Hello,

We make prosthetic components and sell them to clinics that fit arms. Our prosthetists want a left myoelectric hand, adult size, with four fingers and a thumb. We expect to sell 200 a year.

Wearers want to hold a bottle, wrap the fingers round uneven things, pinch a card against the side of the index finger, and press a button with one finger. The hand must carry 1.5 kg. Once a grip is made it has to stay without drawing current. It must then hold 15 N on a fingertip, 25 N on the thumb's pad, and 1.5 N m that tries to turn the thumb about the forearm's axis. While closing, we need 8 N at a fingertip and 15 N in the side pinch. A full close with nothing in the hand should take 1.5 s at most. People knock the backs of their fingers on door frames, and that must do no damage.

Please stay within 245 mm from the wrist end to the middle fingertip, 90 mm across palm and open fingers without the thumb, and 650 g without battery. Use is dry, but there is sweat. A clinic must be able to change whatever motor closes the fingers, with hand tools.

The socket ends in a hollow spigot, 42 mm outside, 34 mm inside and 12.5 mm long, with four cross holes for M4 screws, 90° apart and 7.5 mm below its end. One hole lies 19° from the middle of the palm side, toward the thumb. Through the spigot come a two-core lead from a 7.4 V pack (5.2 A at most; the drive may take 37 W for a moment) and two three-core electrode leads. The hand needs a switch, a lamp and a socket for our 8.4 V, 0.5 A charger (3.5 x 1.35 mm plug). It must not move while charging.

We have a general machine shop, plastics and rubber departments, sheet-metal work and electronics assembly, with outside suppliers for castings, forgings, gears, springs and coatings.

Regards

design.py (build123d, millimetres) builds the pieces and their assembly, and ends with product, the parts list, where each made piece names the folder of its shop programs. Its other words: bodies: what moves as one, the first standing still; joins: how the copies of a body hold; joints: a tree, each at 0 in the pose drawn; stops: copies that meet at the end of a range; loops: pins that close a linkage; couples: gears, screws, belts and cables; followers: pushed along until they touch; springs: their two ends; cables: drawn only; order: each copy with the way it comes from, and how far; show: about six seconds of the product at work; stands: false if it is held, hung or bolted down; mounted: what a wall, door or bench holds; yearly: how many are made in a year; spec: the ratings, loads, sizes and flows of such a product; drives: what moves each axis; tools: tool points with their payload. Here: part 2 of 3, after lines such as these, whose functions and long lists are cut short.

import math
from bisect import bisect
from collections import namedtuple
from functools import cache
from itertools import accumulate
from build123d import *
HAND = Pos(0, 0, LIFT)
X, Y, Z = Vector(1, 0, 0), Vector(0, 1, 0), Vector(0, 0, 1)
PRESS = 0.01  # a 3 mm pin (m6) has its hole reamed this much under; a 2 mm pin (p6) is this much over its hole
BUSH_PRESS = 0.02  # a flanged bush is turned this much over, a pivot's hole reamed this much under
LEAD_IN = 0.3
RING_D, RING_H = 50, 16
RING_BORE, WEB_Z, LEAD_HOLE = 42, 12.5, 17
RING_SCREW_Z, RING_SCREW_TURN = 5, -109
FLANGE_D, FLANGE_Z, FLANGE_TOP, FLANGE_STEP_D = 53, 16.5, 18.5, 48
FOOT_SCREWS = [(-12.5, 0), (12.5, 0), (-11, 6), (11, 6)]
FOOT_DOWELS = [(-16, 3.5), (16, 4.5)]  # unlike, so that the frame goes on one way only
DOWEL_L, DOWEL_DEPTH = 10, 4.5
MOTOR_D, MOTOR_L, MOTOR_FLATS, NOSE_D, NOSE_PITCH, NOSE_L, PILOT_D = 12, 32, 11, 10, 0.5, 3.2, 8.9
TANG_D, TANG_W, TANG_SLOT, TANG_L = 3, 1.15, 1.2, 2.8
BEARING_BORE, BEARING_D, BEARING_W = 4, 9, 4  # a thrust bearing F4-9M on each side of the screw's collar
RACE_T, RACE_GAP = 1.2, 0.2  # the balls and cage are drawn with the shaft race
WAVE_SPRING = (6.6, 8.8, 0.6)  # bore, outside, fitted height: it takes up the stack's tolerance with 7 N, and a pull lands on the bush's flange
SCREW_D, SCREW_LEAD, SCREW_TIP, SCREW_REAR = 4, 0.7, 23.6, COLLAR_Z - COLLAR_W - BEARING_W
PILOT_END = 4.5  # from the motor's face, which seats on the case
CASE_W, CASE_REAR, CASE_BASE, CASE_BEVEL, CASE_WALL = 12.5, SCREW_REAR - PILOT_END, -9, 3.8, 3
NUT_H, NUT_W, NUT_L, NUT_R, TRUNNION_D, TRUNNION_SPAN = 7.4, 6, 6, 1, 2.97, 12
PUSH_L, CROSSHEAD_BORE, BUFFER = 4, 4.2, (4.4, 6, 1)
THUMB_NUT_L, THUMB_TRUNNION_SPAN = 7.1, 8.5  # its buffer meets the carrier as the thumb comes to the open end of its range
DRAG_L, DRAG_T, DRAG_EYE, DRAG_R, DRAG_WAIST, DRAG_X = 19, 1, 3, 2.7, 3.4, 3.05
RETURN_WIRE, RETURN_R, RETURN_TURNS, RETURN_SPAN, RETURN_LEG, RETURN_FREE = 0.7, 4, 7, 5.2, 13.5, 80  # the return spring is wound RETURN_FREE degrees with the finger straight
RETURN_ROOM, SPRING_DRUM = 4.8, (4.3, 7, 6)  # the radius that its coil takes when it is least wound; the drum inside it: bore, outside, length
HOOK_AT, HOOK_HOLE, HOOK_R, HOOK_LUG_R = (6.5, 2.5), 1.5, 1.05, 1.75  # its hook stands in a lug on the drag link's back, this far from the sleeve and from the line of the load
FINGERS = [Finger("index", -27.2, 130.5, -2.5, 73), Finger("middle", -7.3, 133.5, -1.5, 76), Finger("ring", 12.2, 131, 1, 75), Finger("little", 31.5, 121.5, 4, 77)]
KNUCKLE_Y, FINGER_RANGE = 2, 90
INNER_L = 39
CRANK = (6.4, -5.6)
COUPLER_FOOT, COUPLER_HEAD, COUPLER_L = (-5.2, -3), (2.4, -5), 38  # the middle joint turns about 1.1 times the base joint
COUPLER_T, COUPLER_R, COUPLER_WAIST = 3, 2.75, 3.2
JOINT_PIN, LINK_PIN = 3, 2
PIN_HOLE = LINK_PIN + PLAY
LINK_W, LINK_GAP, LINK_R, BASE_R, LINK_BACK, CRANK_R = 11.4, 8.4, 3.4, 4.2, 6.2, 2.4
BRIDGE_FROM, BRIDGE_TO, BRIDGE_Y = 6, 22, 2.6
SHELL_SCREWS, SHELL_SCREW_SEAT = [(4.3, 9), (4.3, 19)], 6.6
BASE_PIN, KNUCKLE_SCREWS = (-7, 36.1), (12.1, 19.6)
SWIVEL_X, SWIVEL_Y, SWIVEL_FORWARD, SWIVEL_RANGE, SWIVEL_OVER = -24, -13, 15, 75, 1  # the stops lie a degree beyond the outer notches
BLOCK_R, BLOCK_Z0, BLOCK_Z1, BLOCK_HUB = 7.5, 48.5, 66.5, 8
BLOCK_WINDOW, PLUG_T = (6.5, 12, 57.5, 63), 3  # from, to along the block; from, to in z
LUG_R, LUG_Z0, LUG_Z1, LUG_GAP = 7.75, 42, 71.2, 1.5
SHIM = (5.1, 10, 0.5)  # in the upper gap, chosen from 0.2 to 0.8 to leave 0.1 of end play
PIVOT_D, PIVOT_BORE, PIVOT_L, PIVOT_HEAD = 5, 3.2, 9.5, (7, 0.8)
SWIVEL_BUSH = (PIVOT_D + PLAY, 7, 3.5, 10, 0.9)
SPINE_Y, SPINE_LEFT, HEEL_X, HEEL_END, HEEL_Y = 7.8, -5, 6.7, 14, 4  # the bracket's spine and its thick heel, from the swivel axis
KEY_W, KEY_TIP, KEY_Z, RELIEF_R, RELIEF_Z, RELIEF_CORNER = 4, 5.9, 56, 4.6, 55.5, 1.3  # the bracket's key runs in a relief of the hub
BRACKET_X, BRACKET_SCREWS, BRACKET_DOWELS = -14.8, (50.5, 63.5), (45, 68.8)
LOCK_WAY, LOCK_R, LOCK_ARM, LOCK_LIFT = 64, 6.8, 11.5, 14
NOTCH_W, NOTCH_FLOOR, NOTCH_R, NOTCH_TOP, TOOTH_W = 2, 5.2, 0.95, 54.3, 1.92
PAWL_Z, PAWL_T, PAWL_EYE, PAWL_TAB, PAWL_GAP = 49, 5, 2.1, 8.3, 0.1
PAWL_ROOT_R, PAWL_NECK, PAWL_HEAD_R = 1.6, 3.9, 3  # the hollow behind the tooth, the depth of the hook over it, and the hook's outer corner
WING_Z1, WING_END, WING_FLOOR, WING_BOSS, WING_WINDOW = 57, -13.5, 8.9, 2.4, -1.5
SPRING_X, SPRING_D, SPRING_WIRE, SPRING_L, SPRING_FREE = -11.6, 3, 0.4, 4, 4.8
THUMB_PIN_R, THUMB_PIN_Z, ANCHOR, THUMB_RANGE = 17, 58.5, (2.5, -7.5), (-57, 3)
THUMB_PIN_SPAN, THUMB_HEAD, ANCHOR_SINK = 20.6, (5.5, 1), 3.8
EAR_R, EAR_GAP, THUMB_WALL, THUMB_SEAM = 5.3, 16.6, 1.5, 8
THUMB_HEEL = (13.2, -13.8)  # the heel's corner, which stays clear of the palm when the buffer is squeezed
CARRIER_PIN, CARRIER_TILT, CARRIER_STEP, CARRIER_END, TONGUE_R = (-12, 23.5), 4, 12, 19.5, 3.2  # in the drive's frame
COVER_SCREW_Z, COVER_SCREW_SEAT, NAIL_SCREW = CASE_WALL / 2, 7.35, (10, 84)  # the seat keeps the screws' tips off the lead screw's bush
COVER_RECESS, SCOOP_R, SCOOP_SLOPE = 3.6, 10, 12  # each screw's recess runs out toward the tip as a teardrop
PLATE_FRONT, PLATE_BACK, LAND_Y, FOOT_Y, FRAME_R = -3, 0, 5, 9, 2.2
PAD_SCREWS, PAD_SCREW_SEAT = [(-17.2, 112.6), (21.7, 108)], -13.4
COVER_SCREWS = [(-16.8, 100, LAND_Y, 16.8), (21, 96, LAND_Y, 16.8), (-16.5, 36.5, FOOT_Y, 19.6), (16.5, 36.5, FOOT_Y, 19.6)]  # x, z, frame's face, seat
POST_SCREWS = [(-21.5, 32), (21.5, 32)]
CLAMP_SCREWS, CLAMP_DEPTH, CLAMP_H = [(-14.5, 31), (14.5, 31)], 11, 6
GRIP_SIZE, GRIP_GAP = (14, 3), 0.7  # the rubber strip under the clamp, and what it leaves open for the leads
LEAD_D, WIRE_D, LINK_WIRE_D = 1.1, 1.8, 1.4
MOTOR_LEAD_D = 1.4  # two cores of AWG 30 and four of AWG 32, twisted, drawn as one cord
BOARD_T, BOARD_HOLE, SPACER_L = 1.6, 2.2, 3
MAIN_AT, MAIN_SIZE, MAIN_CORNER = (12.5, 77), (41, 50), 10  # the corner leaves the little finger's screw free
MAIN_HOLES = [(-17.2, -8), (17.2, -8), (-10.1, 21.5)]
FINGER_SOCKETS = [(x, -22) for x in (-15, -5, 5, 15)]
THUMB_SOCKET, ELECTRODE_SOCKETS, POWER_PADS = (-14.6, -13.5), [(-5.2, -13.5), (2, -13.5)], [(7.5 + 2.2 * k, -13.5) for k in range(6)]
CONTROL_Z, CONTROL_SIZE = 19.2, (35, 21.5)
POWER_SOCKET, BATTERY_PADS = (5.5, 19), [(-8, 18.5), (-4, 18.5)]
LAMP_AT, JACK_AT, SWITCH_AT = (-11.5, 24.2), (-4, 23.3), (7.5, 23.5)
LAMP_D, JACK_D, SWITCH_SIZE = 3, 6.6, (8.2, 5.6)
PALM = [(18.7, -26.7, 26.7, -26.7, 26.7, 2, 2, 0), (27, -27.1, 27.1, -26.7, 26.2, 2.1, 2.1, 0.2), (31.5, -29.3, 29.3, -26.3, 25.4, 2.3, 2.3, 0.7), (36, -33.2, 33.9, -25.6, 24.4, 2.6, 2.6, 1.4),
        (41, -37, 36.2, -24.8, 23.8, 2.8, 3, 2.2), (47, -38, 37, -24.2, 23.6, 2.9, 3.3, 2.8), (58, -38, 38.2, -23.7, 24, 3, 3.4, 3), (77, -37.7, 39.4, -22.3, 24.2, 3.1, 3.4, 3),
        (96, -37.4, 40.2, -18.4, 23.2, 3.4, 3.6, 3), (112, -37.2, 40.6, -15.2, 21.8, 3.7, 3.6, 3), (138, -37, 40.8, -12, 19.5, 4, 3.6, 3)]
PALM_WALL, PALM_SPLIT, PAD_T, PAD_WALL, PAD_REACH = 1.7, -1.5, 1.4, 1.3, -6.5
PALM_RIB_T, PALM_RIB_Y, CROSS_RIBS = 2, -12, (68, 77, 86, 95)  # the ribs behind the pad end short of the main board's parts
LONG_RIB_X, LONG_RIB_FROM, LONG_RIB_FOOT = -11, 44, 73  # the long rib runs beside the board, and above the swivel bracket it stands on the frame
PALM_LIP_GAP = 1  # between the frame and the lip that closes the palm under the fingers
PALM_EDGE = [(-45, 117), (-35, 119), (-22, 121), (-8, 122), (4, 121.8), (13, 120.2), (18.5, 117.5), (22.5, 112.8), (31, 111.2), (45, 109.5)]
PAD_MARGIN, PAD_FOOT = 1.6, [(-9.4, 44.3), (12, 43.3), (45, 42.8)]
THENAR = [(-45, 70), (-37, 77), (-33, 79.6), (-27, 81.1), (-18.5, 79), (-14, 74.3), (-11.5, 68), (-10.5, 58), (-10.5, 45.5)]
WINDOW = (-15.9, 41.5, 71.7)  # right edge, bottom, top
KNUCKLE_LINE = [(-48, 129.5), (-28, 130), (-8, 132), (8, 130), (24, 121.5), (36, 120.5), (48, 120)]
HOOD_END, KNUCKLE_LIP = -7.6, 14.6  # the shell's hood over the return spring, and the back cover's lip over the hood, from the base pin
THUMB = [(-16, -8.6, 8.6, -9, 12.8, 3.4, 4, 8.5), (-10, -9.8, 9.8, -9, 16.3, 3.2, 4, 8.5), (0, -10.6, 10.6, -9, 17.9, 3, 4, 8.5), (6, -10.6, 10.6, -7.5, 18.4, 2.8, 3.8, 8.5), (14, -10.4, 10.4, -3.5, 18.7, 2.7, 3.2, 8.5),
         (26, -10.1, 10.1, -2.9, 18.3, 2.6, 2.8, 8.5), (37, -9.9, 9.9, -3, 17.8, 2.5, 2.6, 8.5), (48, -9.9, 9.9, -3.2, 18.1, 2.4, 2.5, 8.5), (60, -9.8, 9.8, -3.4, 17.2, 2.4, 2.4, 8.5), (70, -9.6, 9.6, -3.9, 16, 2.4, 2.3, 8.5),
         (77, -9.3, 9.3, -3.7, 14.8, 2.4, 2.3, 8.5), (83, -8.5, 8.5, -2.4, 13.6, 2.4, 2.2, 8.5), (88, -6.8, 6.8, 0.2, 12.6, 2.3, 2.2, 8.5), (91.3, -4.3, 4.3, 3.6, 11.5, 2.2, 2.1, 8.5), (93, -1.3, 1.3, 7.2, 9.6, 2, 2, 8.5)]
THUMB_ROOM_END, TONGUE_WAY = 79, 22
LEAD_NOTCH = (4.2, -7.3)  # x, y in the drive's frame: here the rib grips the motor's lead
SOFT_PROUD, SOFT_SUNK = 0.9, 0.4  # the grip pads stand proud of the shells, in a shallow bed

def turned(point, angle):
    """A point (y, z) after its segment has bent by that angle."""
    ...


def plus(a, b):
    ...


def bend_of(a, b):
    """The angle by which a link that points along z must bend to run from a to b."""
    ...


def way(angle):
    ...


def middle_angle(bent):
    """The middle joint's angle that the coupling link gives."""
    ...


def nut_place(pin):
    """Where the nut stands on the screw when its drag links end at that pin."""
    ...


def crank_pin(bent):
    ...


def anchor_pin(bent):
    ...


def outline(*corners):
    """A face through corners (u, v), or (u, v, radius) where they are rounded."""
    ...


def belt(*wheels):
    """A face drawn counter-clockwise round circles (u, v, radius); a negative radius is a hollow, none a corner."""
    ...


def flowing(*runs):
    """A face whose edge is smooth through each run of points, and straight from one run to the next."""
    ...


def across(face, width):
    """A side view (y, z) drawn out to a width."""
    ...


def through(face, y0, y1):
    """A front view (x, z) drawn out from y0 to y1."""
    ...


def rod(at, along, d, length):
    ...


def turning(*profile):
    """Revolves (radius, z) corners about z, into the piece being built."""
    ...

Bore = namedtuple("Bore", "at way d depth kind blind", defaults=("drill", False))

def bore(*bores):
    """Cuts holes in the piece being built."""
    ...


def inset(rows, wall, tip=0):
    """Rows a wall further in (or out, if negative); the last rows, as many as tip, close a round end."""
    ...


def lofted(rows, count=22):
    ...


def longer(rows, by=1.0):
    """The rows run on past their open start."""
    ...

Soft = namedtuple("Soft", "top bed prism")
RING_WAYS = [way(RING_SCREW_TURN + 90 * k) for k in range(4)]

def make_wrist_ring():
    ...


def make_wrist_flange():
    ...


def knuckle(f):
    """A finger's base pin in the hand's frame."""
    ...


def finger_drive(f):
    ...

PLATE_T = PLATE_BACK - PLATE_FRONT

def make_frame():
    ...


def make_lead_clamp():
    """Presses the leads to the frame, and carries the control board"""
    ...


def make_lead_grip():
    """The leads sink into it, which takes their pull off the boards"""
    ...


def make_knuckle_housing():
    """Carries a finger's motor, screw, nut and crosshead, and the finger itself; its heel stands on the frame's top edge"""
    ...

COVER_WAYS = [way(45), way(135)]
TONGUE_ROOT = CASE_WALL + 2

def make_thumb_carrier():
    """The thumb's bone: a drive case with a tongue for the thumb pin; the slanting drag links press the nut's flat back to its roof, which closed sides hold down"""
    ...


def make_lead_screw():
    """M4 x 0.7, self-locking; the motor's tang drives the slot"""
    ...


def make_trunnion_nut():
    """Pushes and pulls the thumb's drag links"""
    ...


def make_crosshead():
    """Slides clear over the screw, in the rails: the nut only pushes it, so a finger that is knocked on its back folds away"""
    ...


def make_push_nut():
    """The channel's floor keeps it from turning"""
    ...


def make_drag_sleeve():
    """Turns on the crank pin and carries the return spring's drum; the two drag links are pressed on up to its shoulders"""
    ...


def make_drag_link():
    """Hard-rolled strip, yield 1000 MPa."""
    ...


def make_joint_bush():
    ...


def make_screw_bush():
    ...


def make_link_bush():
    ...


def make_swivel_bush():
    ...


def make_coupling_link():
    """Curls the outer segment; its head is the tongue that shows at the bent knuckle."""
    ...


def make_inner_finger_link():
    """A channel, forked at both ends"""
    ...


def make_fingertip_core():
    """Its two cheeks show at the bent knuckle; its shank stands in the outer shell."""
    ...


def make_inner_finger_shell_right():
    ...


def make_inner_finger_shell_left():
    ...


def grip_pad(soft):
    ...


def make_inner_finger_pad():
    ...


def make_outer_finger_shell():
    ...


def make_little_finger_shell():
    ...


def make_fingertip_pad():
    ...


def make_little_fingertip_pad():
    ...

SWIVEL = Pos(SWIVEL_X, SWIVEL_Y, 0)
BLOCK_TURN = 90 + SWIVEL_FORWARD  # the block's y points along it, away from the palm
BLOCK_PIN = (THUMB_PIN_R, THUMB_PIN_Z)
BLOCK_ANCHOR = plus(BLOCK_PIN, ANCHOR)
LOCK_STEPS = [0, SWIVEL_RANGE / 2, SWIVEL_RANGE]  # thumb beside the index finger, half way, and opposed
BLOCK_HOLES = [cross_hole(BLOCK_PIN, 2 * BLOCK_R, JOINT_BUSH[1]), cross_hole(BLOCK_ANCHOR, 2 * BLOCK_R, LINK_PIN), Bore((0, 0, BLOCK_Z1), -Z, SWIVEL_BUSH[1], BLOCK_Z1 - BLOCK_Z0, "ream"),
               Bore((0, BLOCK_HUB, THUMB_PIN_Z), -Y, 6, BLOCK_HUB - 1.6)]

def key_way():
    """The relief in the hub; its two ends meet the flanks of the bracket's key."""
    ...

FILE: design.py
def block_window(gap=0.0):
    near, far, low, high = (v + side * gap for v, side in zip(BLOCK_WINDOW, (1, -1, 1, -1)))
    return outline(*((y, z, 1.6 - gap) for y, z in ((near, low), (far, low), (far, high), (near, high))))


def make_window_plug():
    """Closes the block's window once the lead is threaded."""
    with BuildPart() as plug:
        extrude(block_window(0.03), amount=PLUG_T)
    return plug.part


def make_swivel_block():
    with BuildPart() as block:
        with BuildSketch(Plane.XY.offset(BLOCK_Z0)):
            add(belt((0, 0, BLOCK_R), (BLOCK_R, 30), (-BLOCK_R, 30)))
            add(outline((-LINK_GAP / 2, BLOCK_HUB, 2.7), (LINK_GAP / 2, BLOCK_HUB, 2.7), (LINK_GAP / 2, 31), (-LINK_GAP / 2, 31)), mode=Mode.SUBTRACT)
        extrude(amount=BLOCK_Z1 - BLOCK_Z0)
        add(across(belt((-10, BLOCK_Z0), (BLOCK_ANCHOR[0] + 1.3, BLOCK_Z0 + 2, 2), (THUMB_PIN_R, BLOCK_Z1 - 7, 7), (-10, BLOCK_Z1)), 20), mode=Mode.INTERSECT)
        # The window through which the thumb's lead is threaded
        add(across(block_window(), 20), mode=Mode.SUBTRACT)
        extrude(Plane.XY.offset(RELIEF_Z) * key_way(), amount=BLOCK_Z1 - RELIEF_Z, mode=Mode.SUBTRACT)
        with BuildSketch(Plane.XY.offset(BLOCK_Z0)) as notches:
            with PolarLocations(NOTCH_FLOOR, len(LOCK_STEPS), LOCK_WAY - BLOCK_TURN - SWIVEL_RANGE, SWIVEL_RANGE, endpoint=True):
                RectangleRounded(BLOCK_R - NOTCH_FLOOR + 1, NOTCH_W, NOTCH_R, align=(Align.MIN, Align.CENTER))
        extrude(notches.sketch, amount=NOTCH_TOP - BLOCK_Z0, mode=Mode.SUBTRACT)
        bore(*BLOCK_HOLES)
        for side in (1, -1):
            add(Solid.make_cone(ANCHOR_SINK / 2, 0, ANCHOR_SINK / 2, Plane((side * BLOCK_R, *BLOCK_ANCHOR), z_dir=X * -side)), mode=Mode.SUBTRACT)
    return block.part


def on_tooth(out, aside):
    """A place that lies out along the locked notch, and aside toward the pawl's pivot."""
    p = way(LOCK_WAY) * out + way(LOCK_WAY + 90) * aside
    return (p.X, p.Y)


BRACKET_BACK = PLATE_FRONT - SWIVEL_Y
LUG_FACES = (BLOCK_Z0 - LUG_GAP, BLOCK_Z1 + LUG_GAP)
PAWL_PIN, PAWL_MIDDLE, PAWL_SLOT = on_tooth(LOCK_R, LOCK_ARM), PAWL_Z + PAWL_T / 2, (PAWL_Z - PAWL_GAP, PAWL_Z + PAWL_T + PAWL_GAP)
TAIL_SLOPE = LOCK_LIFT - math.degrees((PAWL_PIN[1] - WING_FLOOR - PAWL_EYE) / (PAWL_PIN[0] - WING_END))  # the pressed tail lands on the wing's floor
BRACKET_HOLES = [Bore((0, 0, LUG_Z1), -Z, PIVOT_D - BUSH_PRESS, LUG_Z1 - LUG_Z0, "ream"), Bore((*PAWL_PIN, LUG_FACES[0]), Z, LINK_PIN, WING_Z1 - LUG_FACES[0], "ream"),
                 *(Bore((BRACKET_X - SWIVEL_X, BRACKET_BACK, z), -Y, 2.5, BRACKET_BACK - HEEL_Y, "tap") for z in BRACKET_SCREWS),
                 *(Bore((BRACKET_X - SWIVEL_X, BRACKET_BACK, z), -Y, PIN_HOLE, DOWEL_L - DOWEL_DEPTH - 0.3, "ream", True) for z in BRACKET_DOWELS)]
PAWL_HOLES = [Bore((*PAWL_PIN, PAWL_T), -Z, PIN_HOLE, PAWL_T, "ream")]


def make_swivel_bracket():
    """Two round lugs on a spine, with a wing for the pawl; a key hangs from the upper lug and ends the swivel's travel."""
    (low, high), r, blend = LUG_FACES, 1.6, 3.2
    with BuildPart() as bracket:
        with BuildSketch(Plane.XY.offset(LUG_Z0)):
            add(belt((0, 0, LUG_R), (HEEL_END - 1, HEEL_Y + 1, 1), (HEEL_END, BRACKET_BACK), (SPINE_LEFT, BRACKET_BACK)))
        extrude(amount=LUG_Z1 - LUG_Z0)
        with BuildSketch(Plane.XY.offset(low)):
            add(belt((WING_END, SPINE_Y), (0, SPINE_Y), (0, BRACKET_BACK), (PAWL_PIN[0] + WING_BOSS + blend, BRACKET_BACK + blend, -blend), (*PAWL_PIN, WING_BOSS), (WING_END, WING_FLOOR)))
        extrude(amount=WING_Z1 - low)
        key = [(KEY_W / 2, high, r), (KEY_W / 2, KEY_Z), (-KEY_W / 2, KEY_Z), (-KEY_W / 2, high, r)]
        for corners, floor in (([(20, low), (20, high)], HEEL_Y), ([(HEEL_X, low, r), (HEEL_X, high, r)], KEY_TIP), ([(HEEL_X, low, r), (HEEL_X, high, r), *key], SPINE_Y)):
            add(through(outline((-15, low), *corners, (-15, high)), -15, floor), mode=Mode.SUBTRACT)
        # The pawl's slot, and the window for its tooth
        for left, floor in ((-20, WING_FLOOR), (WING_WINDOW, HEEL_Y)):
            add(through(outline((left, PAWL_SLOT[0], r), (HEEL_X, PAWL_SLOT[0], r), (HEEL_X, PAWL_SLOT[1], r), (left, PAWL_SLOT[1], r)), floor, 15), mode=Mode.SUBTRACT)
        bore(*BRACKET_HOLES)
    return bracket.part


def make_lock_pawl():
    """Its tab, pressed toward the palm, lifts the tooth and frees the swivel"""
    half, root, head, tab_r = TOOTH_W / 2, PAWL_ROOT_R, PAWL_HEAD_R, 1.6
    tab = plus(PAWL_PIN, turned((-PAWL_TAB, tab_r - PAWL_EYE), -TAIL_SLOPE))
    with BuildPart() as pawl:
        with BuildSketch():
            add(belt((*tab, tab_r), (*PAWL_PIN, PAWL_EYE), (*on_tooth(BLOCK_R, half + root), -root), (*on_tooth(NOTCH_FLOOR + half, 0), half), (*on_tooth(BLOCK_R + root + PAWL_NECK - head, head - half), head)))
        extrude(amount=PAWL_T)
        add(rod((SPRING_X, WING_FLOOR, PAWL_T / 2), Y, SPRING_D + 0.2, SPRING_L), mode=Mode.SUBTRACT)
        bore(*PAWL_HOLES)
    return pawl.part


PIVOT_R, THUMB_PIN_HALF = PIVOT_D / 2, (JOINT_PIN - PRESS) / 2
PIVOT_OUTSIDE = [(PIVOT_R - LEAD_IN, -PIVOT_L), (PIVOT_R, LEAD_IN - PIVOT_L), (PIVOT_R, 0), (PIVOT_HEAD[0] / 2, 0), (PIVOT_HEAD[0] / 2, PIVOT_HEAD[1])]
THUMB_PIN_OUTSIDE = [(THUMB_PIN_HALF - 0.15, -THUMB_PIN_SPAN), (THUMB_PIN_HALF, LEAD_IN - THUMB_PIN_SPAN), (THUMB_PIN_HALF, 0), (THUMB_HEAD[0] / 2, 0), (THUMB_HEAD[0] / 2, THUMB_HEAD[1] - LEAD_IN), (THUMB_HEAD[0] / 2 - LEAD_IN, THUMB_HEAD[1])]
THUMB_PIN_HOLE = Bore((0, 0, -THUMB_PIN_SPAN), Z, 1.6, 4.4, "tap", True)


def make_swivel_pivot():
    """Hollow, for the thumb's lead"""
    with BuildPart() as pivot:
        turning((PIVOT_BORE / 2, -PIVOT_L), *PIVOT_OUTSIDE, (PIVOT_BORE / 2, PIVOT_HEAD[1]))
    return pivot.part


def make_thumb_pin():
    with BuildPart() as pin:
        turning((0, -THUMB_PIN_SPAN), *THUMB_PIN_OUTSIDE, (0, THUMB_HEAD[1]))
        bore(THUMB_PIN_HOLE)
    return pin.part


THUMB_DRIVE = Rot(CARRIER_TILT, 0, 0) * Rot(0, 180, 0) * Pos(0, -CARRIER_PIN[0], -CARRIER_PIN[1])
THUMB_PADS = {"tip": [[(THUMB_SEAM, 96)], [(THUMB_SEAM, 71.8), (6.8, 69.8), (4.5, 68), (0, 66), (-3.5, 64.6)], [(-9, 63.5)], [(-9, 96)]],
              "middle": [[(-9, 60)], [(-3.5, 61.2), (1.5, 62.3), (5.5, 63), (7.2, 62.3), (THUMB_SEAM, 61.2)], [(THUMB_SEAM, 44.6), (6.8, 42.8), (5, 41.6), (-1.5, 40.3)], [(-9, 40)]]}


@cache
def thumb_soft(which):
    return Soft(*thumb_bodies(), across(flowing(*THUMB_PADS[which]), 30))


@cache
def thumb_bodies():
    return lofted(inset(THUMB[5:], -SOFT_PROUD, 4), 24), lofted(inset(THUMB[5:], SOFT_SUNK, 4), 24)


@cache
def thumb_hull():
    """The hollow thumb, before it is parted into shell and cover."""
    half = CASE_W / 2
    with BuildPart() as hull:
        add(lofted(THUMB, 34))
        room = [r for r in inset(THUMB, THUMB_WALL) if r[0] < THUMB_ROOM_END]
        with BuildPart(mode=Mode.SUBTRACT):
            add(lofted(longer(room) + [(THUMB_ROOM_END, *room[-1][1:])], 26))
            # A rib that cradles the carrier, and the seat of the cover's screws
            with Locations(THUMB_DRIVE):
                for z, y, thick in ((CASE_REAR + 1, -20, 2), (COVER_SCREW_Z - 2.7, 1.2, 5.4)):
                    add(Solid.make_box(30, 15 - y, thick, Plane((-15, y, z))), mode=Mode.SUBTRACT)
        with Locations(THUMB_DRIVE):
            gap, bevel = half + 0.15, half - CASE_BEVEL - 0.15
            notch = [(LEAD_NOTCH[0] + side * MOTOR_LEAD_D / 2, *rest) for side, *rest in ((-1, -half), (-1, LEAD_NOTCH[1] - MOTOR_LEAD_D / 2, 0.6), (1, LEAD_NOTCH[1] - MOTOR_LEAD_D / 2, 0.6), (1, -half))]
            case = outline((-gap, -half), *notch, (gap, -half), (gap, bevel), (bevel, gap), (-bevel, gap), (-gap, bevel))
            add(Solid.extrude(Plane.XY.offset(CASE_REAR) * case, Z * (TONGUE_ROOT - CASE_REAR)), mode=Mode.SUBTRACT)
        # The heel's slanting edge and the ears, with the swivel block between them
        add(across(belt((-12, 100), (-12, 13), (-6.3, 9, -3.6), (0, 0, EAR_R), (3, -8), THUMB_HEEL, (25, THUMB_HEEL[1]), (25, 100)), 30), mode=Mode.INTERSECT)
        add(across(belt((-12, 9.4), (-12, -12), (0, -3.5, 9.3), (2, 7.4, 2)), EAR_GAP), mode=Mode.SUBTRACT)
        add(through(outline((-4.2, 0), (4.2, 0), (4.2, TONGUE_WAY, 3), (-4.2, TONGUE_WAY, 3)), -12, 3), mode=Mode.SUBTRACT)
        add(rod((-12, 0, 0), X, JOINT_PIN + 0.2, 24), mode=Mode.SUBTRACT)
        for side in (1, -1):
            add(rod((side * THUMB_PIN_SPAN / 2, 0, 0), X * side, THUMB_HEAD[0] + 0.3, 2), mode=Mode.SUBTRACT)
    return hull.part


def thumb_seam(gap):
    """What lies on the cover's side of the seam."""
    return across(flowing([(THUMB_SEAM + gap, 100)], [(THUMB_SEAM + gap, 32), (8.3 + gap, 27), (9.6 + gap, 23), (12.3 + gap, 19.7 + gap), (16, 17.3 + gap), (21, 15 + gap)], [(21, 100)]), 30)


def make_thumb_shell():
    with BuildPart() as shell:
        add(thumb_hull())
        add(thumb_seam(0), mode=Mode.SUBTRACT)
        for which in THUMB_PADS:
            add(thumb_soft(which).prism - thumb_soft(which).bed, mode=Mode.SUBTRACT)
        add(rod((0, *ANCHOR), X, LINK_PIN + 0.8, 15), mode=Mode.SUBTRACT)  # way in for the anchor pin
        add(rod((0, THUMB_SEAM + 1, NAIL_SCREW[1]), -Y, 1.7, 7), mode=Mode.SUBTRACT)
    return shell.part


def make_thumb_cover():
    with BuildPart() as cover:
        add(thumb_hull())
        add(thumb_seam(0), mode=Mode.INTERSECT)
        with Locations(THUMB_DRIVE):
            for w in COVER_WAYS:
                add(rod(w * 5 + Z * COVER_SCREW_Z, w, 1.9, 6), mode=Mode.SUBTRACT)
                add(rod(w * COVER_SCREW_SEAT + Z * COVER_SCREW_Z, w, COVER_RECESS, 5), mode=Mode.SUBTRACT)
                add(rod(w * SCOOP_R + Z * COVER_SCREW_Z, w * math.tan(math.radians(SCOOP_SLOPE)) - Z, COVER_RECESS - 0.2, 8), mode=Mode.SUBTRACT)
        # The nail, with a screw sunk in it
        add(across(outline((15.8, 76.5), (14, 77.5), (11.4, 92), (16, 92)), 30), mode=Mode.SUBTRACT)
        add(rod((0, THUMB_SEAM - 1, NAIL_SCREW[1]), Y, 2.4, 8), mode=Mode.SUBTRACT)
        add(rod((0, *NAIL_SCREW), Y, 4.6, 8), mode=Mode.SUBTRACT)
    return cover.part


def make_thumb_tip_pad():
    return grip_pad(thumb_soft("tip"))


def make_thumb_middle_pad():
    return grip_pad(thumb_soft("middle"))


# ---------------------------------------------------------------- palm


@cache
def palm_skin():
    return lofted(PALM, 30)


@cache
def palm_room():
    """Inside the shells; the front wall is thicker where it beds the pad."""
    rows = [(r[0], *(r[i] + (PAD_T + PAD_WALL - PALM_WALL) * share * (r[0] > 40) for i, share in ((1, 0.5), (2, -0.5), (3, 1))), *r[4:]) for r in inset(PALM, PALM_WALL)]
    return lofted([*longer(rows)[:-1], (rows[-1][0] + 1, *rows[-1][1:])], 30)


@cache
def palm_soft():
    edge = [(x, z - PAD_MARGIN) for x, z in PALM_EDGE]
    plan = flowing(edge[::-1], THENAR, PAD_FOOT)
    prism = through(plan, -35, PAD_REACH) - [rod((x, -40, z), Y, 4.6, 40) for x, z in PAD_SCREWS]
    return Soft(palm_skin(), lofted(inset(PALM, PAD_T), 30), prism)


def make_palm_pad():
    return grip_pad(palm_soft())


def make_palm_shell():
    soft, (edge, low, high) = palm_soft(), WINDOW
    with BuildPart() as shell:
        add(palm_skin())
        add(through(flowing(PALM_EDGE, [(45, 0)], [(-45, 0)]), -35, PALM_SPLIT), mode=Mode.INTERSECT)
        with BuildPart(mode=Mode.SUBTRACT):
            add(palm_room())
            # Posts that stand on the frame
            for x, z in [*PAD_SCREWS, *POST_SCREWS]:
                add(rod((x, PLATE_FRONT, z), -Y, 6.4 if z > 50 else 5, 30), mode=Mode.SUBTRACT)
            # Ribs carry the grip's force over the main board to the frame
            long_rib = outline((-35, LONG_RIB_FROM), (PALM_RIB_Y, LONG_RIB_FROM), (PALM_RIB_Y, LONG_RIB_FOOT, 3), (PLATE_FRONT, LONG_RIB_FOOT), (PLATE_FRONT, 130), (-35, 130))
            with Locations((LONG_RIB_X, 0, 0)):
                add(across(long_rib, PALM_RIB_T), mode=Mode.SUBTRACT)
            with Locations(*((LONG_RIB_X, PALM_RIB_Y, z) for z in CROSS_RIBS)):
                Box(60, 20, PALM_RIB_T, align=(Align.MIN, Align.MAX, Align.CENTER), mode=Mode.SUBTRACT)
            # The lip keeps coins and keys off the main board
            add(through(flowing([(x, z - PALM_WALL) for x, z in PALM_EDGE], [(45, 130)], [(-45, 130)]), -35, PLATE_FRONT - PALM_LIP_GAP), mode=Mode.SUBTRACT)
        add(soft.prism - soft.bed, mode=Mode.SUBTRACT)
        add(through(outline((-50, low), (edge, low, 2), (edge, high, 1.5), (-50, high)), -35, 0), mode=Mode.SUBTRACT)
        for x, z in PAD_SCREWS:
            add(rod((x, 0, z), -Y, 2.4, 20), mode=Mode.SUBTRACT)
            add(rod((x, PAD_SCREW_SEAT, z), -Y, 4.7, 10), mode=Mode.SUBTRACT)
        for x, z in POST_SCREWS:
            add(rod((x, 0, z), -Y, 1.7, 10.5), mode=Mode.SUBTRACT)
        with BuildSketch(Plane.XZ.offset(17)):
            with Locations(LAMP_AT):
                Circle(LAMP_D / 2 + 0.2)
            with Locations(JACK_AT):
                Circle(JACK_D / 2 + 0.2)
            with Locations(SWITCH_AT):
                RectangleRounded(SWITCH_SIZE[0] + 0.4, SWITCH_SIZE[1] + 0.4, 0.4)
        extrude(amount=15, mode=Mode.SUBTRACT)
    return shell.part


def knuckle_roof(*profile):
    """A side view (y, z from the base pin) carried along the line of the knuckles."""
    return Solid.make_loft([(Plane.YZ.offset(x) * Pos(KNUCKLE_Y, z) * flowing(*profile)).outer_wire() for x, z in KNUCKLE_LINE])


def make_back_cover():
    with BuildPart() as cover:
        add(palm_skin())
        add(knuckle_roof([(-12, -125)], [(26, -125)], [(26, -30), (20.5, -11), (17.5, -3.5), (KNUCKLE_LIP, -1.4)], [(KNUCKLE_LIP, -5.5), (11, -10.3), (4, -12.5)], [(-12, -12.5)]), mode=Mode.INTERSECT)
        split(bisect_by=Plane.XZ.offset(-PALM_SPLIT - 0.1), keep=Keep.BOTTOM)
        with BuildPart(mode=Mode.SUBTRACT):
            add(palm_room())
            add(knuckle_roof([(-14, -127)], [(27, -127)], [(27, -40), (18.8, -12), (16, -5.5), (12.5, -3.2)], [(-14, -3.2)]), mode=Mode.INTERSECT)
            for x, z, face, seat in COVER_SCREWS:
                add(rod((x, face, z), Y, 4.6, 20), mode=Mode.SUBTRACT)
                add(rod((x, seat - 1.2, z), Y, 6.6, 10), mode=Mode.SUBTRACT)
        add(across(outline(*((y, z, 1) for y, z in ((-5, PAWL_Z - 0.5), (2, PAWL_Z - 0.5), (2, PAWL_Z + PAWL_T + 0.5), (-5, PAWL_Z + PAWL_T + 0.5)))), 20).moved(Pos(SWIVEL_X + WING_END, 0, 0)), mode=Mode.SUBTRACT)  # for the pawl's tab
        for x, z, face, seat in COVER_SCREWS:
            add(rod((x, 0, z), Y, 2.4, 30), mode=Mode.SUBTRACT)
            add(rod((x, seat, z), Y, 4.5, 10), mode=Mode.SUBTRACT)
    return cover.part


# ---------------------------------------------------------------- boards

CONTROL_HOLES = [(x, z - CONTROL_Z) for x, z in CLAMP_SCREWS]
LAMP_ON, JACK_ON, SWITCH_ON = [(x, z - CONTROL_Z) for x, z in (LAMP_AT, JACK_AT, SWITCH_AT)]
MAIN_EDGE = [(-MAIN_SIZE[0] / 2, -MAIN_SIZE[1] / 2), (MAIN_SIZE[0] / 2, -MAIN_SIZE[1] / 2), (MAIN_SIZE[0] / 2, MAIN_SIZE[1] / 2 - MAIN_CORNER), (MAIN_SIZE[0] / 2 - MAIN_CORNER, MAIN_SIZE[1] / 2), (-MAIN_SIZE[0] / 2, MAIN_SIZE[1] / 2)]
CONTROL_EDGE = [(-CONTROL_SIZE[0] / 2, 0), (CONTROL_SIZE[0] / 2, 0), (CONTROL_SIZE[0] / 2, CONTROL_SIZE[1]), (-CONTROL_SIZE[0] / 2, CONTROL_SIZE[1])]


def bare_board(edge, holes):
    with BuildPart() as board:
        with BuildSketch():
            add(outline(*edge))
            with Locations(*holes):
                Circle(BOARD_HOLE / 2, mode=Mode.SUBTRACT)
        extrude(amount=BOARD_T)
    return board.part


def make_main_board():
    return bare_board(MAIN_EDGE, MAIN_HOLES)


def make_control_board():
    return bare_board(CONTROL_EDGE, CONTROL_HOLES)


# ---------------------------------------------------------------- springs


def make_pawl_spring():
    return make_tube(SPRING_D - 2 * SPRING_WIRE, SPRING_D, SPRING_L)


RETURN_BENT = 75
HOOK_REACH = math.hypot(*HOOK_AT)


def return_wind(bent):
    """The return spring's angles about the crank pin, in the inner link's frame: where its hook lies, and where the wire joins and leaves the coil."""
    pin = crank_pin(bent)
    hook = bend_of(pin, (0, nut_place(pin))) + 90 + math.degrees(math.atan2(HOOK_AT[1], HOOK_AT[0])) - bent
    edge = Vector(BRIDGE_Y - CRANK[0], BRIDGE_FROM - CRANK[1])
    return hook, hook + math.degrees(math.acos(RETURN_R / HOOK_REACH)), math.degrees(math.atan2(edge.Y, edge.X) - math.acos((RETURN_R + RETURN_WIRE / 2) / edge.length))


def return_ends(bent):
    """The tips of its hook and its leg, in that frame."""
    hook, _, leaves = return_wind(bent)
    leg = way(leaves) * RETURN_R + way(leaves + 90) * RETURN_LEG
    return (-DRAG_X - DRAG_T, *plus(CRANK, turned((HOOK_REACH, 0), hook))), (RETURN_SPAN / 2, *plus(CRANK, (leg.X, leg.Y)))


def make_return_spring():
    """Opens the finger: a coil round its drum along z, one leg under the link's bridge, the other hooked in a drag link's lug.
    Music wire of 2370 MPa, stress relieved. Wound 80 to 168 degrees it gives 18 to 37 N mm, at 570 to 1190 MPa: half of the wire's strength"""
    (hook, joins, leaves), low = return_wind(RETURN_BENT), -RETURN_SPAN / 2
    tip, start = way(hook) * HOOK_REACH + Z * low, way(joins) * RETURN_R + Z * low
    back = (start - tip).normalized()
    with BuildPart() as spring:
        turning(*((RETURN_R + a * RETURN_WIRE / 2, b * (RETURN_SPAN + RETURN_WIRE) / 2, 0.3) for a, b in ((-1, -1), (1, -1), (1, 1), (-1, 1))))
        add(rod(way(leaves) * RETURN_R - Z * low, way(leaves + 90), RETURN_WIRE - 0.02, RETURN_LEG))
        with BuildLine() as line:
            FilletPolyline(start, tip, tip + Z * (-DRAG_X - DRAG_T - low), radius=HOOK_R)
        with BuildSketch(Plane(start, z_dir=back)):
            Circle(RETURN_WIRE / 2 - 0.01)
        sweep(path=line.line)
    return spring.part


# ---------------------------------------------------------------- bought pieces

SMALL_WASHER = (1.7, 4, 0.3)
PAN_HEADS = {1.6: (3.2, 1.3), 2: (4, 1.6), 2.2: (4.2, 1.8), 2.5: (5, 2.1), 3: (5.6, 2.4), 4: (7.6, 2.2)}


def make_pan_screw(d, length, tapping=False):
    """A pan, truss or tapping screw, with its cross recess."""
    (head, high), point = PAN_HEADS[d], (0.8 * d, 0.2) if tapping else (0.12 * d, 0.38 * d)
    with BuildPart() as screw:
        turning((0, -length), (point[1], -length), (d / 2, point[0] - length), (d / 2, 0), (head / 2, 0), (head / 2, (0.5 if d == 4 else 0.85) * high, 0.22 * head), (0.15 * head, high, 0.4 * head), (0, high))
        with BuildSketch(Plane.XY.offset(high)):
            Rectangle(0.55 * head, 0.13 * head)
            Rectangle(0.13 * head, 0.55 * head)
        extrude(amount=-0.55 * high, mode=Mode.SUBTRACT)
    return screw.part


def make_dowel(d, length):
    with BuildPart() as dowel:
        turning((0, 0), (0.4 * d, 0), (d / 2, d / 10), (d / 2, length - d / 10), (0.4 * d, length), (0, length))
    return dowel.part


def make_tube(inside, outside, length):
    with BuildPart() as tube:
        turning((inside / 2, 0), (outside / 2, 0), (outside / 2, length), (inside / 2, length))
    return tube.part

def make_gearmotor():
    """Threaded nose, planetary gearhead with six spanner flats, coreless motor and encoder, from the face behind the nose; nose and tang are the supplier's, made to order."""
    r = MOTOR_D / 2
    with BuildPart() as motor:
        turning((0, -MOTOR_L), (r - 0.5, -MOTOR_L), (r - 0.2, 0.3 - MOTOR_L), (r - 0.2, 3 - MOTOR_L), (r, 3 - MOTOR_L), (r, -12.2), (r - 0.3, -12), (r, -11.8), (r, 0), (NOSE_D / 2, 0), (NOSE_D / 2, NOSE_L), (PILOT_D / 2, NOSE_L),
                (PILOT_D / 2, PILOT_END), (SCREW_D / 2 + 1, PILOT_END), (SCREW_D / 2 + 1, PILOT_END - 0.5), (TANG_D / 2 + 0.02, PILOT_END - 0.5), (TANG_D / 2 + 0.02, -2), (0, -2))
        with Locations(*(Rot(0, 0, 60 * k) * Pos(MOTOR_FLATS / 2 + 1, 0, -4) for k in range(6))):
            Box(2, MOTOR_D, 4, mode=Mode.SUBTRACT)
    return motor.part


def make_gearmotor_shaft():
    """The tang is pointed, and finds the screw's slot as the motor is screwed home."""
    root, half = PILOT_END - 0.2, TANG_W / 2
    with BuildPart() as shaft:
        turning((0, -1.95), (TANG_D / 2, -1.95), (TANG_D / 2, root + TANG_L), (0, root + TANG_L))
        for side in (1, -1):
            add(across(outline(*((side * y, root + z) for y, z in ((half, 0), (TANG_D, 0), (TANG_D, TANG_L), (half - 0.4, TANG_L), (half, TANG_L - 0.6)))), 2 * TANG_D), mode=Mode.SUBTRACT)
    return shaft.part


def make_grommet():
    """Its membrane is pierced for the lead, and grips it."""
    with BuildPart() as grommet:
        turning((2.2, 0), (3.1, 0), (3.1, 2.8), (MOTOR_LEAD_D / 2, 2.8), (MOTOR_LEAD_D / 2, 2.3), (2.2, 2.3))
    return grommet.part


def make_socket(width, depth, high, upright=False):
    """A shrouded header on the board at z = 0; its mouth looks along -y, or up. A rib keys the plug."""
    with BuildPart() as socket:
        Box(width, depth, high, align=(Align.CENTER, Align.CENTER, Align.MIN))
        add(make_plug(width, depth, high, upright), mode=Mode.SUBTRACT)
    return socket.part


def make_plug(width, depth, high, upright=False):
    """The crimp housing in such a socket."""
    thick, deep = (depth, high) if upright else (high, depth)
    plane = Plane.XY.offset(high + 1.5) if upright else Plane((0, -depth / 2 - 1.5, high / 2), x_dir=X, z_dir=-Y)
    with BuildPart() as plug:
        with BuildSketch(plane):
            Rectangle(width - 1.4, thick - 1)
            with Locations((width / 4, thick / 2 - 0.5)):
                Rectangle(0.6, 0.8, mode=Mode.SUBTRACT)
        extrude(amount=-deep - 0.3)
    return plug.part


SIDE_6, TOP_6, TOP_3, POWER = (8, 4.25, 2.9), (10.5, 3.5, 4.5, True), (6, 3.5, 4.5, True), (13.9, 7.6, 4.8)  # JST SM06B-SRSS, B6B-ZR, B3B-ZR and S6B-PH
JACK_H, SWITCH_H, LAMP_H = 10.3, 8.6, 8.8


def make_lamp():
    with BuildPart() as lamp:
        turning((0, 0), (2, 0), (2, 3.5), (LAMP_D / 2, 3.5), (LAMP_D / 2, LAMP_H, 1.3), (0, LAMP_H))
    return lamp.part


def make_charging_jack():
    """For a 3.5 x 1.35 barrel plug."""
    with BuildPart() as jack:
        Box(7, 7, 6.5, align=(Align.CENTER, Align.CENTER, Align.MIN))
        turning((0, 1), (JACK_D / 2, 1), (JACK_D / 2, JACK_H), (2.3, JACK_H), (1.9, JACK_H - 0.4), (1.9, 6.5), (0, 6.5))
        add(rod((0, 0, 2.5), Z, 3.8, 8), mode=Mode.SUBTRACT)
        turning((0, 2), (0.65, 2), (0.65, JACK_H - 1, 0.5), (0, JACK_H - 1))
    return jack.part


SWITCH_KNOB, SWITCH_THROW = 3, 3


def make_switch_body():
    with BuildPart() as body:
        Box(*SWITCH_SIZE, SWITCH_H, align=(Align.CENTER, Align.CENTER, Align.MIN))
        with Locations((0, 0, SWITCH_H)):
            Box(SWITCH_KNOB + SWITCH_THROW, SWITCH_KNOB + 0.1, 4, mode=Mode.SUBTRACT)
    return body.part


def make_switch_slider():
    with BuildPart() as slider:
        with Locations((0, 0, SWITCH_H - 2)):
            Box(SWITCH_KNOB, SWITCH_KNOB, 5, align=(Align.CENTER, Align.CENTER, Align.MIN))
        with Locations(*((x, 0, SWITCH_H + 3) for x in (-0.8, 0, 0.8))):
            Box(0.35, SWITCH_KNOB, 0.35, rotation=(0, 45, 0), mode=Mode.SUBTRACT)  # grooves for the finger
    return slider.part


def make_electrode_plug(pronged):
    """A three-pole housing under a shrunk boot, from the lead's end along z; the two channels take unlike halves."""
    with BuildPart() as plug:
        for z, w, t in ((0, 4.8, 2.8), (4.5, 5.8, 3.6), (6, 10.5, 6), (10, 10.5, 6), (13, 11.5 if pronged else 7.5, 5.5)):
            with BuildSketch(Plane.XY.offset(z)):
                RectangleRounded(w, t, t / 2.6)
        loft(ruled=True)
        with BuildSketch(Plane.XY.offset(13)):
            Rectangle(*((10.5, 3.4) if pronged else (6.4, 4.2)))
        extrude(amount=3.5 if pronged else 7)
        with Locations((0, 0, 16.5 if pronged else 20)):
            Box(*((8, 6, 5.5) if pronged else (2.4, 6, 7)), mode=Mode.SUBTRACT)
    return plug.part


def make_battery_plug():
    with BuildPart() as plug:
        Box(5.8, 4.5, 9, align=(Align.CENTER, Align.CENTER, Align.MIN))
        with Locations((0, -2.25, 4.5)):
            Box(1.6, 1.4, 6)
        with Locations((0, 0, 0.5)):
            Box(6.8, 5, 1)
    return plug.part


def make_sleeve():
    with BuildPart() as sleeve:
        with BuildSketch():
            SlotOverall(2 * WIRE_D + 0.7, WIRE_D + 0.7)
            SlotOverall(2 * WIRE_D + 0.1, WIRE_D + 0.1, mode=Mode.SUBTRACT)
        extrude(amount=math.dist(*SLEEVE_ENDS))
    return sleeve.part


# ---------------------------------------------------------------- where everything stands


def facing(place, at, along, x=None):
    """A piece with its z along a direction of that frame."""
    return place * Location(Plane(Vector(at), x_dir=x, z_dir=along))


def point(place, *at):
    return tuple((place * Pos(*at)).position)


def heading(place, along):
    return tuple((place * Pos(along)).position - place.position)


BASES = [HAND * knuckle(f) for f in FINGERS]
INNERS = [base * Rot(f.bent, 0, 0) for base, f in zip(BASES, FINGERS)]
OUTERS = [inner * Pos(0, 0, INNER_L) * Rot(middle_angle(f.bent), 0, 0) for inner, f in zip(INNERS, FINGERS)]
COUPLERS = [base * Pos(0, *COUPLER_FOOT) * Rot(bend_of(COUPLER_FOOT, turned(plus((0, INNER_L), turned(COUPLER_HEAD, middle_angle(f.bent))), f.bent)), 0, 0) for base, f in zip(BASES, FINGERS)]
BRACKET = HAND * SWIVEL
BLOCK = HAND * SWIVEL * Rot(0, 0, BLOCK_TURN)
THUMB_AT = BLOCK * Pos(0, *BLOCK_PIN)
DRIVES = [*(HAND * finger_drive(f) for f in FINGERS), THUMB_AT * THUMB_DRIVE]
DRIVEN_PINS = [*(crank_pin(f.bent) for f in FINGERS), anchor_pin(0)]
NUTS = [drive * Pos(0, 0, nut_place(pin)) for drive, pin in zip(DRIVES, DRIVEN_PINS)]
DRAGS = [nut * Rot(bend_of((0, nut_place(pin)), pin), 0, 0) for nut, pin in zip(NUTS, DRIVEN_PINS)]
PUSH_NUTS = [nut * Pos(0, 0, -NUT_L / 2 - PUSH_L) for nut in NUTS[:4]]
THRUST_BEARINGS = [facing(drive, (0, 0, z), along) for drive in DRIVES for z, along in ((SCREW_REAR, Z), (-WAVE_SPRING[2], -Z))]
MOTORS = [drive * Pos(0, 0, CASE_REAR) for drive in DRIVES]
FLAT = Rot(0, -90, 0)  # a flat link's length goes along z, its thickness along -x
MAIN = HAND * Pos(MAIN_AT[0], PLATE_FRONT - SPACER_L, MAIN_AT[1]) * Rot(90, 0, 0)
CONTROL = HAND * Pos(0, PLATE_FRONT - CLAMP_DEPTH, CONTROL_Z) * Rot(90, 0, 0)
FINGER_PLUGS, ELECTRODE_PLUGS = [[MAIN * Pos(*p, BOARD_T) for p in places] for places in (FINGER_SOCKETS, ELECTRODE_SOCKETS)]
THUMB_PLUG, POWER_PLUG = MAIN * Pos(*THUMB_SOCKET, BOARD_T), CONTROL * Pos(*POWER_SOCKET, BOARD_T) * Rot(0, 0, 180)

# The leads below the ring: x, y, z
FIRST_LEAD = [(-5, -4, -1), (-7.5, -4.5, -12), (-5.7, -6, -21), (2.5, -7, -28), (9.5, -7, -37), (12, -6, -46), (10, -5, -53), (2.6, -4, -55), (-6.4, -2, -60), (-12.2, 0, -64), (-14.7, 0, -67.8)]
SECOND_LEAD = [(4.6, -3, -1), (4.8, -2, -5.5), (0.5, -2, -13), (0, 1, -21), (4.5, 3, -29.5), (6.5, 4, -36.5), (-1, 3, -43.3), (-12, 2, -46.8), (-24.5, 1, -43.8), (-35.3, 0, -44.6), (-43.5, 0, -51), (-48.8, 0, -58)]
SLEEVE_ENDS = [(14.3, 0, -37), (39.3, 0, -49.5)]
BATTERY_LEAD = [(0, -2, -1), (-0.6, 1.5, -12), (3, -2, -24.5), (9.5, -1, -33.5), *SLEEVE_ENDS, (46, 0, -53.2), (49.5, 0, -58), (45, 0, -62.4), (35, 0, -63), (26, 0, -62), (20, 0, -61.5)]


def lead_end(lead):
    return facing(HAND, lead[-1], Vector(lead[-1]) - Vector(lead[-2]), x=Y.cross(Vector(lead[-1]) - Vector(lead[-2]) - Y * (lead[-1][1] - lead[-2][1])))


if __name__ == "__main__":
    housing, lead_screw, drag_link, sleeve, coupler, inner_link, core = make_knuckle_housing(), make_lead_screw(), make_drag_link(), make_drag_sleeve(), make_coupling_link(), make_inner_finger_link(), make_fingertip_core()
    push_nut, crosshead, return_spring, drum, buffer, wave_spring = make_push_nut(), make_crosshead(), make_return_spring(), make_tube(*SPRING_DRUM), make_tube(*BUFFER), make_tube(*WAVE_SPRING)
    joint_bush, screw_bush, link_bush, swivel_bush, pivot = make_joint_bush(), make_screw_bush(), make_link_bush(), make_swivel_bush(), make_swivel_pivot()
    right_shell, left_shell, inner_pad, outer, tip_pad = make_inner_finger_shell_right(), make_inner_finger_shell_left(), make_inner_finger_pad(), make_outer_finger_shell(), make_fingertip_pad()
    motor, shaft = make_gearmotor(), make_gearmotor_shaft()
    housing_race, shaft_race = make_tube(BEARING_BORE + RACE_GAP, BEARING_D, RACE_T), make_tube(BEARING_BORE, BEARING_D - RACE_GAP, BEARING_W - RACE_T)
    joint_pin, crank_dowel, link_pin, dowel, spacer = make_dowel(JOINT_PIN, 12), make_dowel(LINK_PIN + PRESS, 12), make_dowel(LINK_PIN + PRESS, 8), make_dowel(LINK_PIN, DOWEL_L), make_tube(2.2, 4, SPACER_L)
    m4, m3, m25, m25_long = make_pan_screw(4, 8), make_pan_screw(3, 12), make_pan_screw(2.5, 8), make_pan_screw(2.5, 16)
    m2_long, m2, m16, tapping = make_pan_screw(2, 16), make_pan_screw(2, 8), make_pan_screw(1.6, 4), make_pan_screw(2.2, 9.5, True)
    side_socket, side_plug, small_socket, small_plug = make_socket(*SIDE_6), make_plug(*SIDE_6), make_socket(*TOP_3), make_plug(*TOP_3)
    assembly = Compound(children=[
        HAND * make_frame(),  # Frame-1
        HAND * make_wrist_flange(),  # Wrist flange-1
        HAND * make_wrist_ring(),  # Wrist ring-1
        *[facing(HAND, w * (RING_D / 2) + Z * RING_SCREW_Z, w) * m4 for w in RING_WAYS],  # Ring screw
        *[facing(HAND, (x, y, WEB_Z), -Z) * m3 for x, y in FOOT_SCREWS],  # Foot screw
        *[HAND * Pos(x, y, FLANGE_TOP + DOWEL_DEPTH - DOWEL_L) * dowel for x, y in FOOT_DOWELS],  # Locating pin
        *[facing(HAND, (BRACKET_X, PLATE_FRONT + DOWEL_DEPTH + 0.5, z), -Y) * dowel for z in BRACKET_DOWELS],  # Locating pin
        *[drive * housing for drive in DRIVES[:4]],  # Knuckle housing
        *[facing(drive, (0, CASE_BASE - PLATE_T, z), -Y) * m25 for drive in DRIVES[:4] for z in KNUCKLE_SCREWS],  # Frame screw
        *[facing(HAND, (BRACKET_X, FOOT_Y, z), Y) * m25_long for z in BRACKET_SCREWS],  # Bracket screw
        *[place * motor for place in MOTORS[:4]],  # Finger gearmotor
        *[place * shaft for place in MOTORS[:4]],  # Finger gearmotor shaft
        MOTORS[4] * motor,  # Thumb gearmotor-1
        MOTORS[4] * shaft,  # Thumb gearmotor shaft-1
        *[drive * lead_screw for drive in DRIVES],  # Lead screw
        *[drive * Rot(180, 0, 0) * screw_bush for drive in DRIVES],  # Screw bush
        *[drive * Rot(180, 0, 0) * wave_spring for drive in DRIVES],  # Wave spring
        *[place * housing_race for place in THRUST_BEARINGS],  # Thrust bearing housing race
        *[place * Pos(0, 0, RACE_T) * shaft_race for place in THRUST_BEARINGS],  # Thrust bearing shaft race
        *[place * push_nut for place in PUSH_NUTS],  # Push nut
        *[place * crosshead for place in NUTS[:4]],  # Crosshead
        NUTS[4] * make_trunnion_nut(),  # Trunnion nut-1
        *[place * Rot(180, 0, 0) * buffer for place in [*PUSH_NUTS, NUTS[4] * Pos(0, 0, -THUMB_NUT_L / 2)]],  # Buffer
        *[place * Pos(x, 0, 0) * FLAT * drag_link for place in DRAGS for x in (DRAG_X + DRAG_T, -DRAG_X)],  # Drag link
        *[place * Pos(0, 0, DRAG_L) * FLAT * sleeve for place in DRAGS],  # Drag sleeve
        *[place * Pos(SPRING_DRUM[2] / 2, 0, DRAG_L) * FLAT * drum for place in DRAGS[:4]],  # Spring drum
        *[facing(place, (0, *CRANK), X, Y) * return_spring for place in INNERS],  # Return spring
        *[place * inner_link for place in INNERS],  # Inner finger link
        *[place * core for place in OUTERS],  # Fingertip core
        *[place * Pos(COUPLER_T / 2, 0, 0) * FLAT * coupler for place in COUPLERS],  # Coupling link
        *[facing(place, (COUPLER_T / 2, 0, z), X) * link_bush for place in COUPLERS for z in (0, COUPLER_L)],  # Link bush
        *[facing(place, (side * LINK_GAP / 2, 0, z), X * -side) * joint_bush for place in INNERS for z in (0, INNER_L) for side in (1, -1)],  # Joint bush
        *[facing(THUMB_AT, (side * LINK_GAP / 2, 0, 0), X * -side) * joint_bush for side in (1, -1)],  # Joint bush
        *[facing(place, (-6, 0, z), X) * joint_pin for place in INNERS for z in (0, INNER_L)],  # Joint pin
        *[facing(place, (-4, 0, z), X) * link_pin for place in COUPLERS for z in (0, COUPLER_L)],  # Link pin
        *[facing(place, (-6, *CRANK), X) * crank_dowel for place in INNERS],  # Crank pin
        *[place * right_shell for place in INNERS],  # Inner finger shell right
        *[place * left_shell for place in INNERS],  # Inner finger shell left
        *[facing(place, (side * SHELL_SCREW_SEAT, *p), X * side) * m16 for place in INNERS for side in (1, -1) for p in SHELL_SCREWS],  # Shell screw
        *[place * inner_pad for place in INNERS],  # Inner finger pad
        *[place * outer for place in OUTERS[:3]],  # Outer finger shell
        *[place * tip_pad for place in OUTERS[:3]],  # Fingertip pad
        OUTERS[3] * make_little_finger_shell(),  # Little finger shell-1
        OUTERS[3] * make_little_fingertip_pad(),  # Little fingertip pad-1
        BRACKET * make_swivel_bracket(),  # Swivel bracket-1
        BLOCK * make_swivel_block(),  # Swivel block-1
        *[facing(BLOCK, (0, 0, z), along) * swivel_bush for z, along in ((BLOCK_Z0, -Z), (BLOCK_Z1, Z))],  # Swivel bush
        *[BLOCK * Plane.YZ.offset(x).location * make_window_plug() for x in (BLOCK_R - PLUG_T, -BLOCK_R)],  # Window plug
        facing(BLOCK, (0, BLOCK_WINDOW[0] - 2.9, THUMB_PIN_Z), Y) * make_grommet(),  # Lead grommet-1
        BRACKET * Pos(0, 0, LUG_Z0 - 1.8) * make_tube(2.2, PIVOT_BORE - 0.1, 12),  # Lead liner-1
        *[facing(BRACKET, (0, 0, z), along) * pivot for z, along in ((LUG_Z0, -Z), (LUG_Z1, Z))],  # Swivel pivot
        BRACKET * Pos(0, 0, LUG_FACES[0]) * make_tube(5.3, 12, LUG_GAP - SWIVEL_BUSH[4]),  # Thrust washer-1
        BRACKET * Pos(0, 0, BLOCK_Z1 + SWIVEL_BUSH[4]) * make_tube(*SHIM),  # Shim washer-1
        BRACKET * Pos(0, 0, PAWL_Z) * make_lock_pawl(),  # Lock pawl-1
        BRACKET * Pos(*PAWL_PIN, LUG_FACES[0]) * make_dowel(LINK_PIN + PRESS, WING_Z1 - LUG_FACES[0]),  # Pawl pin-1
        facing(BRACKET, (SPRING_X, WING_FLOOR, PAWL_MIDDLE), Y) * make_pawl_spring(),  # Pawl spring-1
        DRIVES[4] * make_thumb_carrier(),  # Thumb carrier-1
        facing(THUMB_AT, (-THUMB_PIN_SPAN / 2, 0, 0), -X) * make_thumb_pin(),  # Thumb pin-1
        facing(THUMB_AT, (THUMB_PIN_SPAN / 2, 0, 0), X) * make_tube(*SMALL_WASHER),  # Thumb pin washer-1
        facing(THUMB_AT, (THUMB_PIN_SPAN / 2 + SMALL_WASHER[2], 0, 0), X) * m16,  # Thumb pin screw-1
        facing(THUMB_AT, (-8, *ANCHOR), X) * make_dowel(LINK_PIN + PRESS, 16),  # Anchor pin-1
        THUMB_AT * make_thumb_shell(),  # Thumb shell-1
        THUMB_AT * make_thumb_cover(),  # Thumb cover-1
        *[facing(DRIVES[4], w * COVER_SCREW_SEAT + Z * COVER_SCREW_Z, w) * m16 for w in COVER_WAYS],  # Shell screw
        facing(THUMB_AT, (0, *NAIL_SCREW), Y) * make_pan_screw(2.2, 6.5, True),  # Nail screw-1
        THUMB_AT * make_thumb_tip_pad(),  # Thumb tip pad-1
        THUMB_AT * make_thumb_middle_pad(),  # Thumb middle pad-1
        HAND * make_palm_shell(),  # Palm shell-1
        HAND * make_palm_pad(),  # Palm pad-1
        HAND * make_back_cover(),  # Back cover-1
        *[facing(HAND, (x, PAD_SCREW_SEAT, z), -Y) * m2_long for x, z in PAD_SCREWS],  # Cover screw
        *[facing(HAND, (x, seat, z), Y) * m2_long for x, z, face, seat in COVER_SCREWS],  # Cover screw
        *[CONTROL * Pos(*p, BOARD_T) * m2_long for p in CONTROL_HOLES],  # Cover screw
        *[facing(HAND, (x, PLATE_BACK, z), Y) * tapping for x, z in POST_SCREWS],  # Post screw
        HAND * make_lead_clamp(),  # Lead clamp-1
        HAND * Pos(0, PLATE_FRONT - GRIP_GAP, CLAMP_SCREWS[0][1]) * Rot(90, 0, 0) * make_lead_grip(),  # Lead grip-1
        MAIN * make_main_board(),  # Main board-1
        *[MAIN * Pos(*p, -SPACER_L) * spacer for p in MAIN_HOLES],  # Board spacer
        *[MAIN * Pos(*p, BOARD_T) * m2 for p in MAIN_HOLES],  # Board screw
        *[place * side_socket for place in FINGER_PLUGS],  # Finger motor socket
        *[place * side_plug for place in FINGER_PLUGS],  # Finger motor plug
        THUMB_PLUG * make_socket(*TOP_6),  # Thumb motor socket-1
        THUMB_PLUG * make_plug(*TOP_6),  # Thumb motor plug-1
        *[place * small_socket for place in ELECTRODE_PLUGS],  # Signal socket
        *[place * small_plug for place in ELECTRODE_PLUGS],  # Signal plug
        CONTROL * make_control_board(),  # Control board-1
        POWER_PLUG * make_socket(*POWER),  # Power socket-1
        POWER_PLUG * make_plug(*POWER),  # Power plug-1
        CONTROL * Pos(*LAMP_ON, BOARD_T) * make_lamp(),  # Indicator-1
        CONTROL * Pos(*JACK_ON, BOARD_T) * make_charging_jack(),  # Charging jack-1
        CONTROL * Pos(*SWITCH_ON, BOARD_T) * make_switch_body(),  # Power switch-1
        CONTROL * Pos(*SWITCH_ON, BOARD_T) * Pos(-SWITCH_THROW / 2, 0, 0) * make_switch_slider(),  # Power switch slider-1
        lead_end(FIRST_LEAD) * make_electrode_plug(False),  # Electrode plug-1
        lead_end(SECOND_LEAD) * make_electrode_plug(True),  # Electrode receptacle-1
        lead_end(BATTERY_LEAD) * make_battery_plug(),  # Battery plug-1
        lead_end(SLEEVE_ENDS[::-1]) * Rot(180, 0, 0) * make_sleeve(),  # Lead sleeve-1
    ])


# ---------------------------------------------------------------- the product

WHITE, BLACK, SATIN = "#f4f2ee gloss paint", "#2b2b2d rubber", "aluminium"
MADE = [("aluminium 6061-T6", SATIN, ["Frame", "Wrist flange", "Wrist ring"]),
        ("aluminium 7075-T73", SATIN, ["Knuckle housing", "Thumb carrier", "Inner finger link", "Fingertip core", "Swivel bracket", "Swivel block"]),
        ("stainless steel 304", "stainless steel", ["Coupling link"]),
        ("stainless steel 303", "stainless steel", ["Lead screw", "Swivel pivot", "Thumb pin"]),
        ("alloy steel 42CrMo4", "nickel", ["Lock pawl"]),
        ("phosphor bronze", "bronze", ["Push nut", "Crosshead", "Trunnion nut", "Drag sleeve", "Screw bush", "Joint bush", "Link bush", "Swivel bush"]),
        ("spring steel", "steel", ["Pawl spring", "Return spring"]),
        ("stainless spring steel 301", "stainless steel", ["Drag link"]),
        ("PA12", WHITE, ["Inner finger shell right", "Inner finger shell left", "Outer finger shell", "Little finger shell", "Thumb shell", "Thumb cover", "Palm shell", "Back cover"]),
        ("PA12", "white plastic", ["Lead clamp"]),
        ("rubber NBR", BLACK, ["Inner finger pad", "Fingertip pad", "Little fingertip pad", "Thumb tip pad", "Thumb middle pad", "Palm pad", "Window plug", "Lead grip"]),
        ("FR4", "green", ["Main board", "Control board"])]
pieces = {name: {"folder": name.lower().replace(" ", "_"), "material": material, "finish": finish} for material, finish, names in MADE for name in names}


def thread(male, d, pitch, start, end):
    return {"male": male, "d": d, "pitch": pitch, "from": tuple(start), "to": tuple(end)}


def bought(name, material, finish, grams, **more):
    return {"bought": name, "material": material, "finish": finish, "grams": grams, **more}
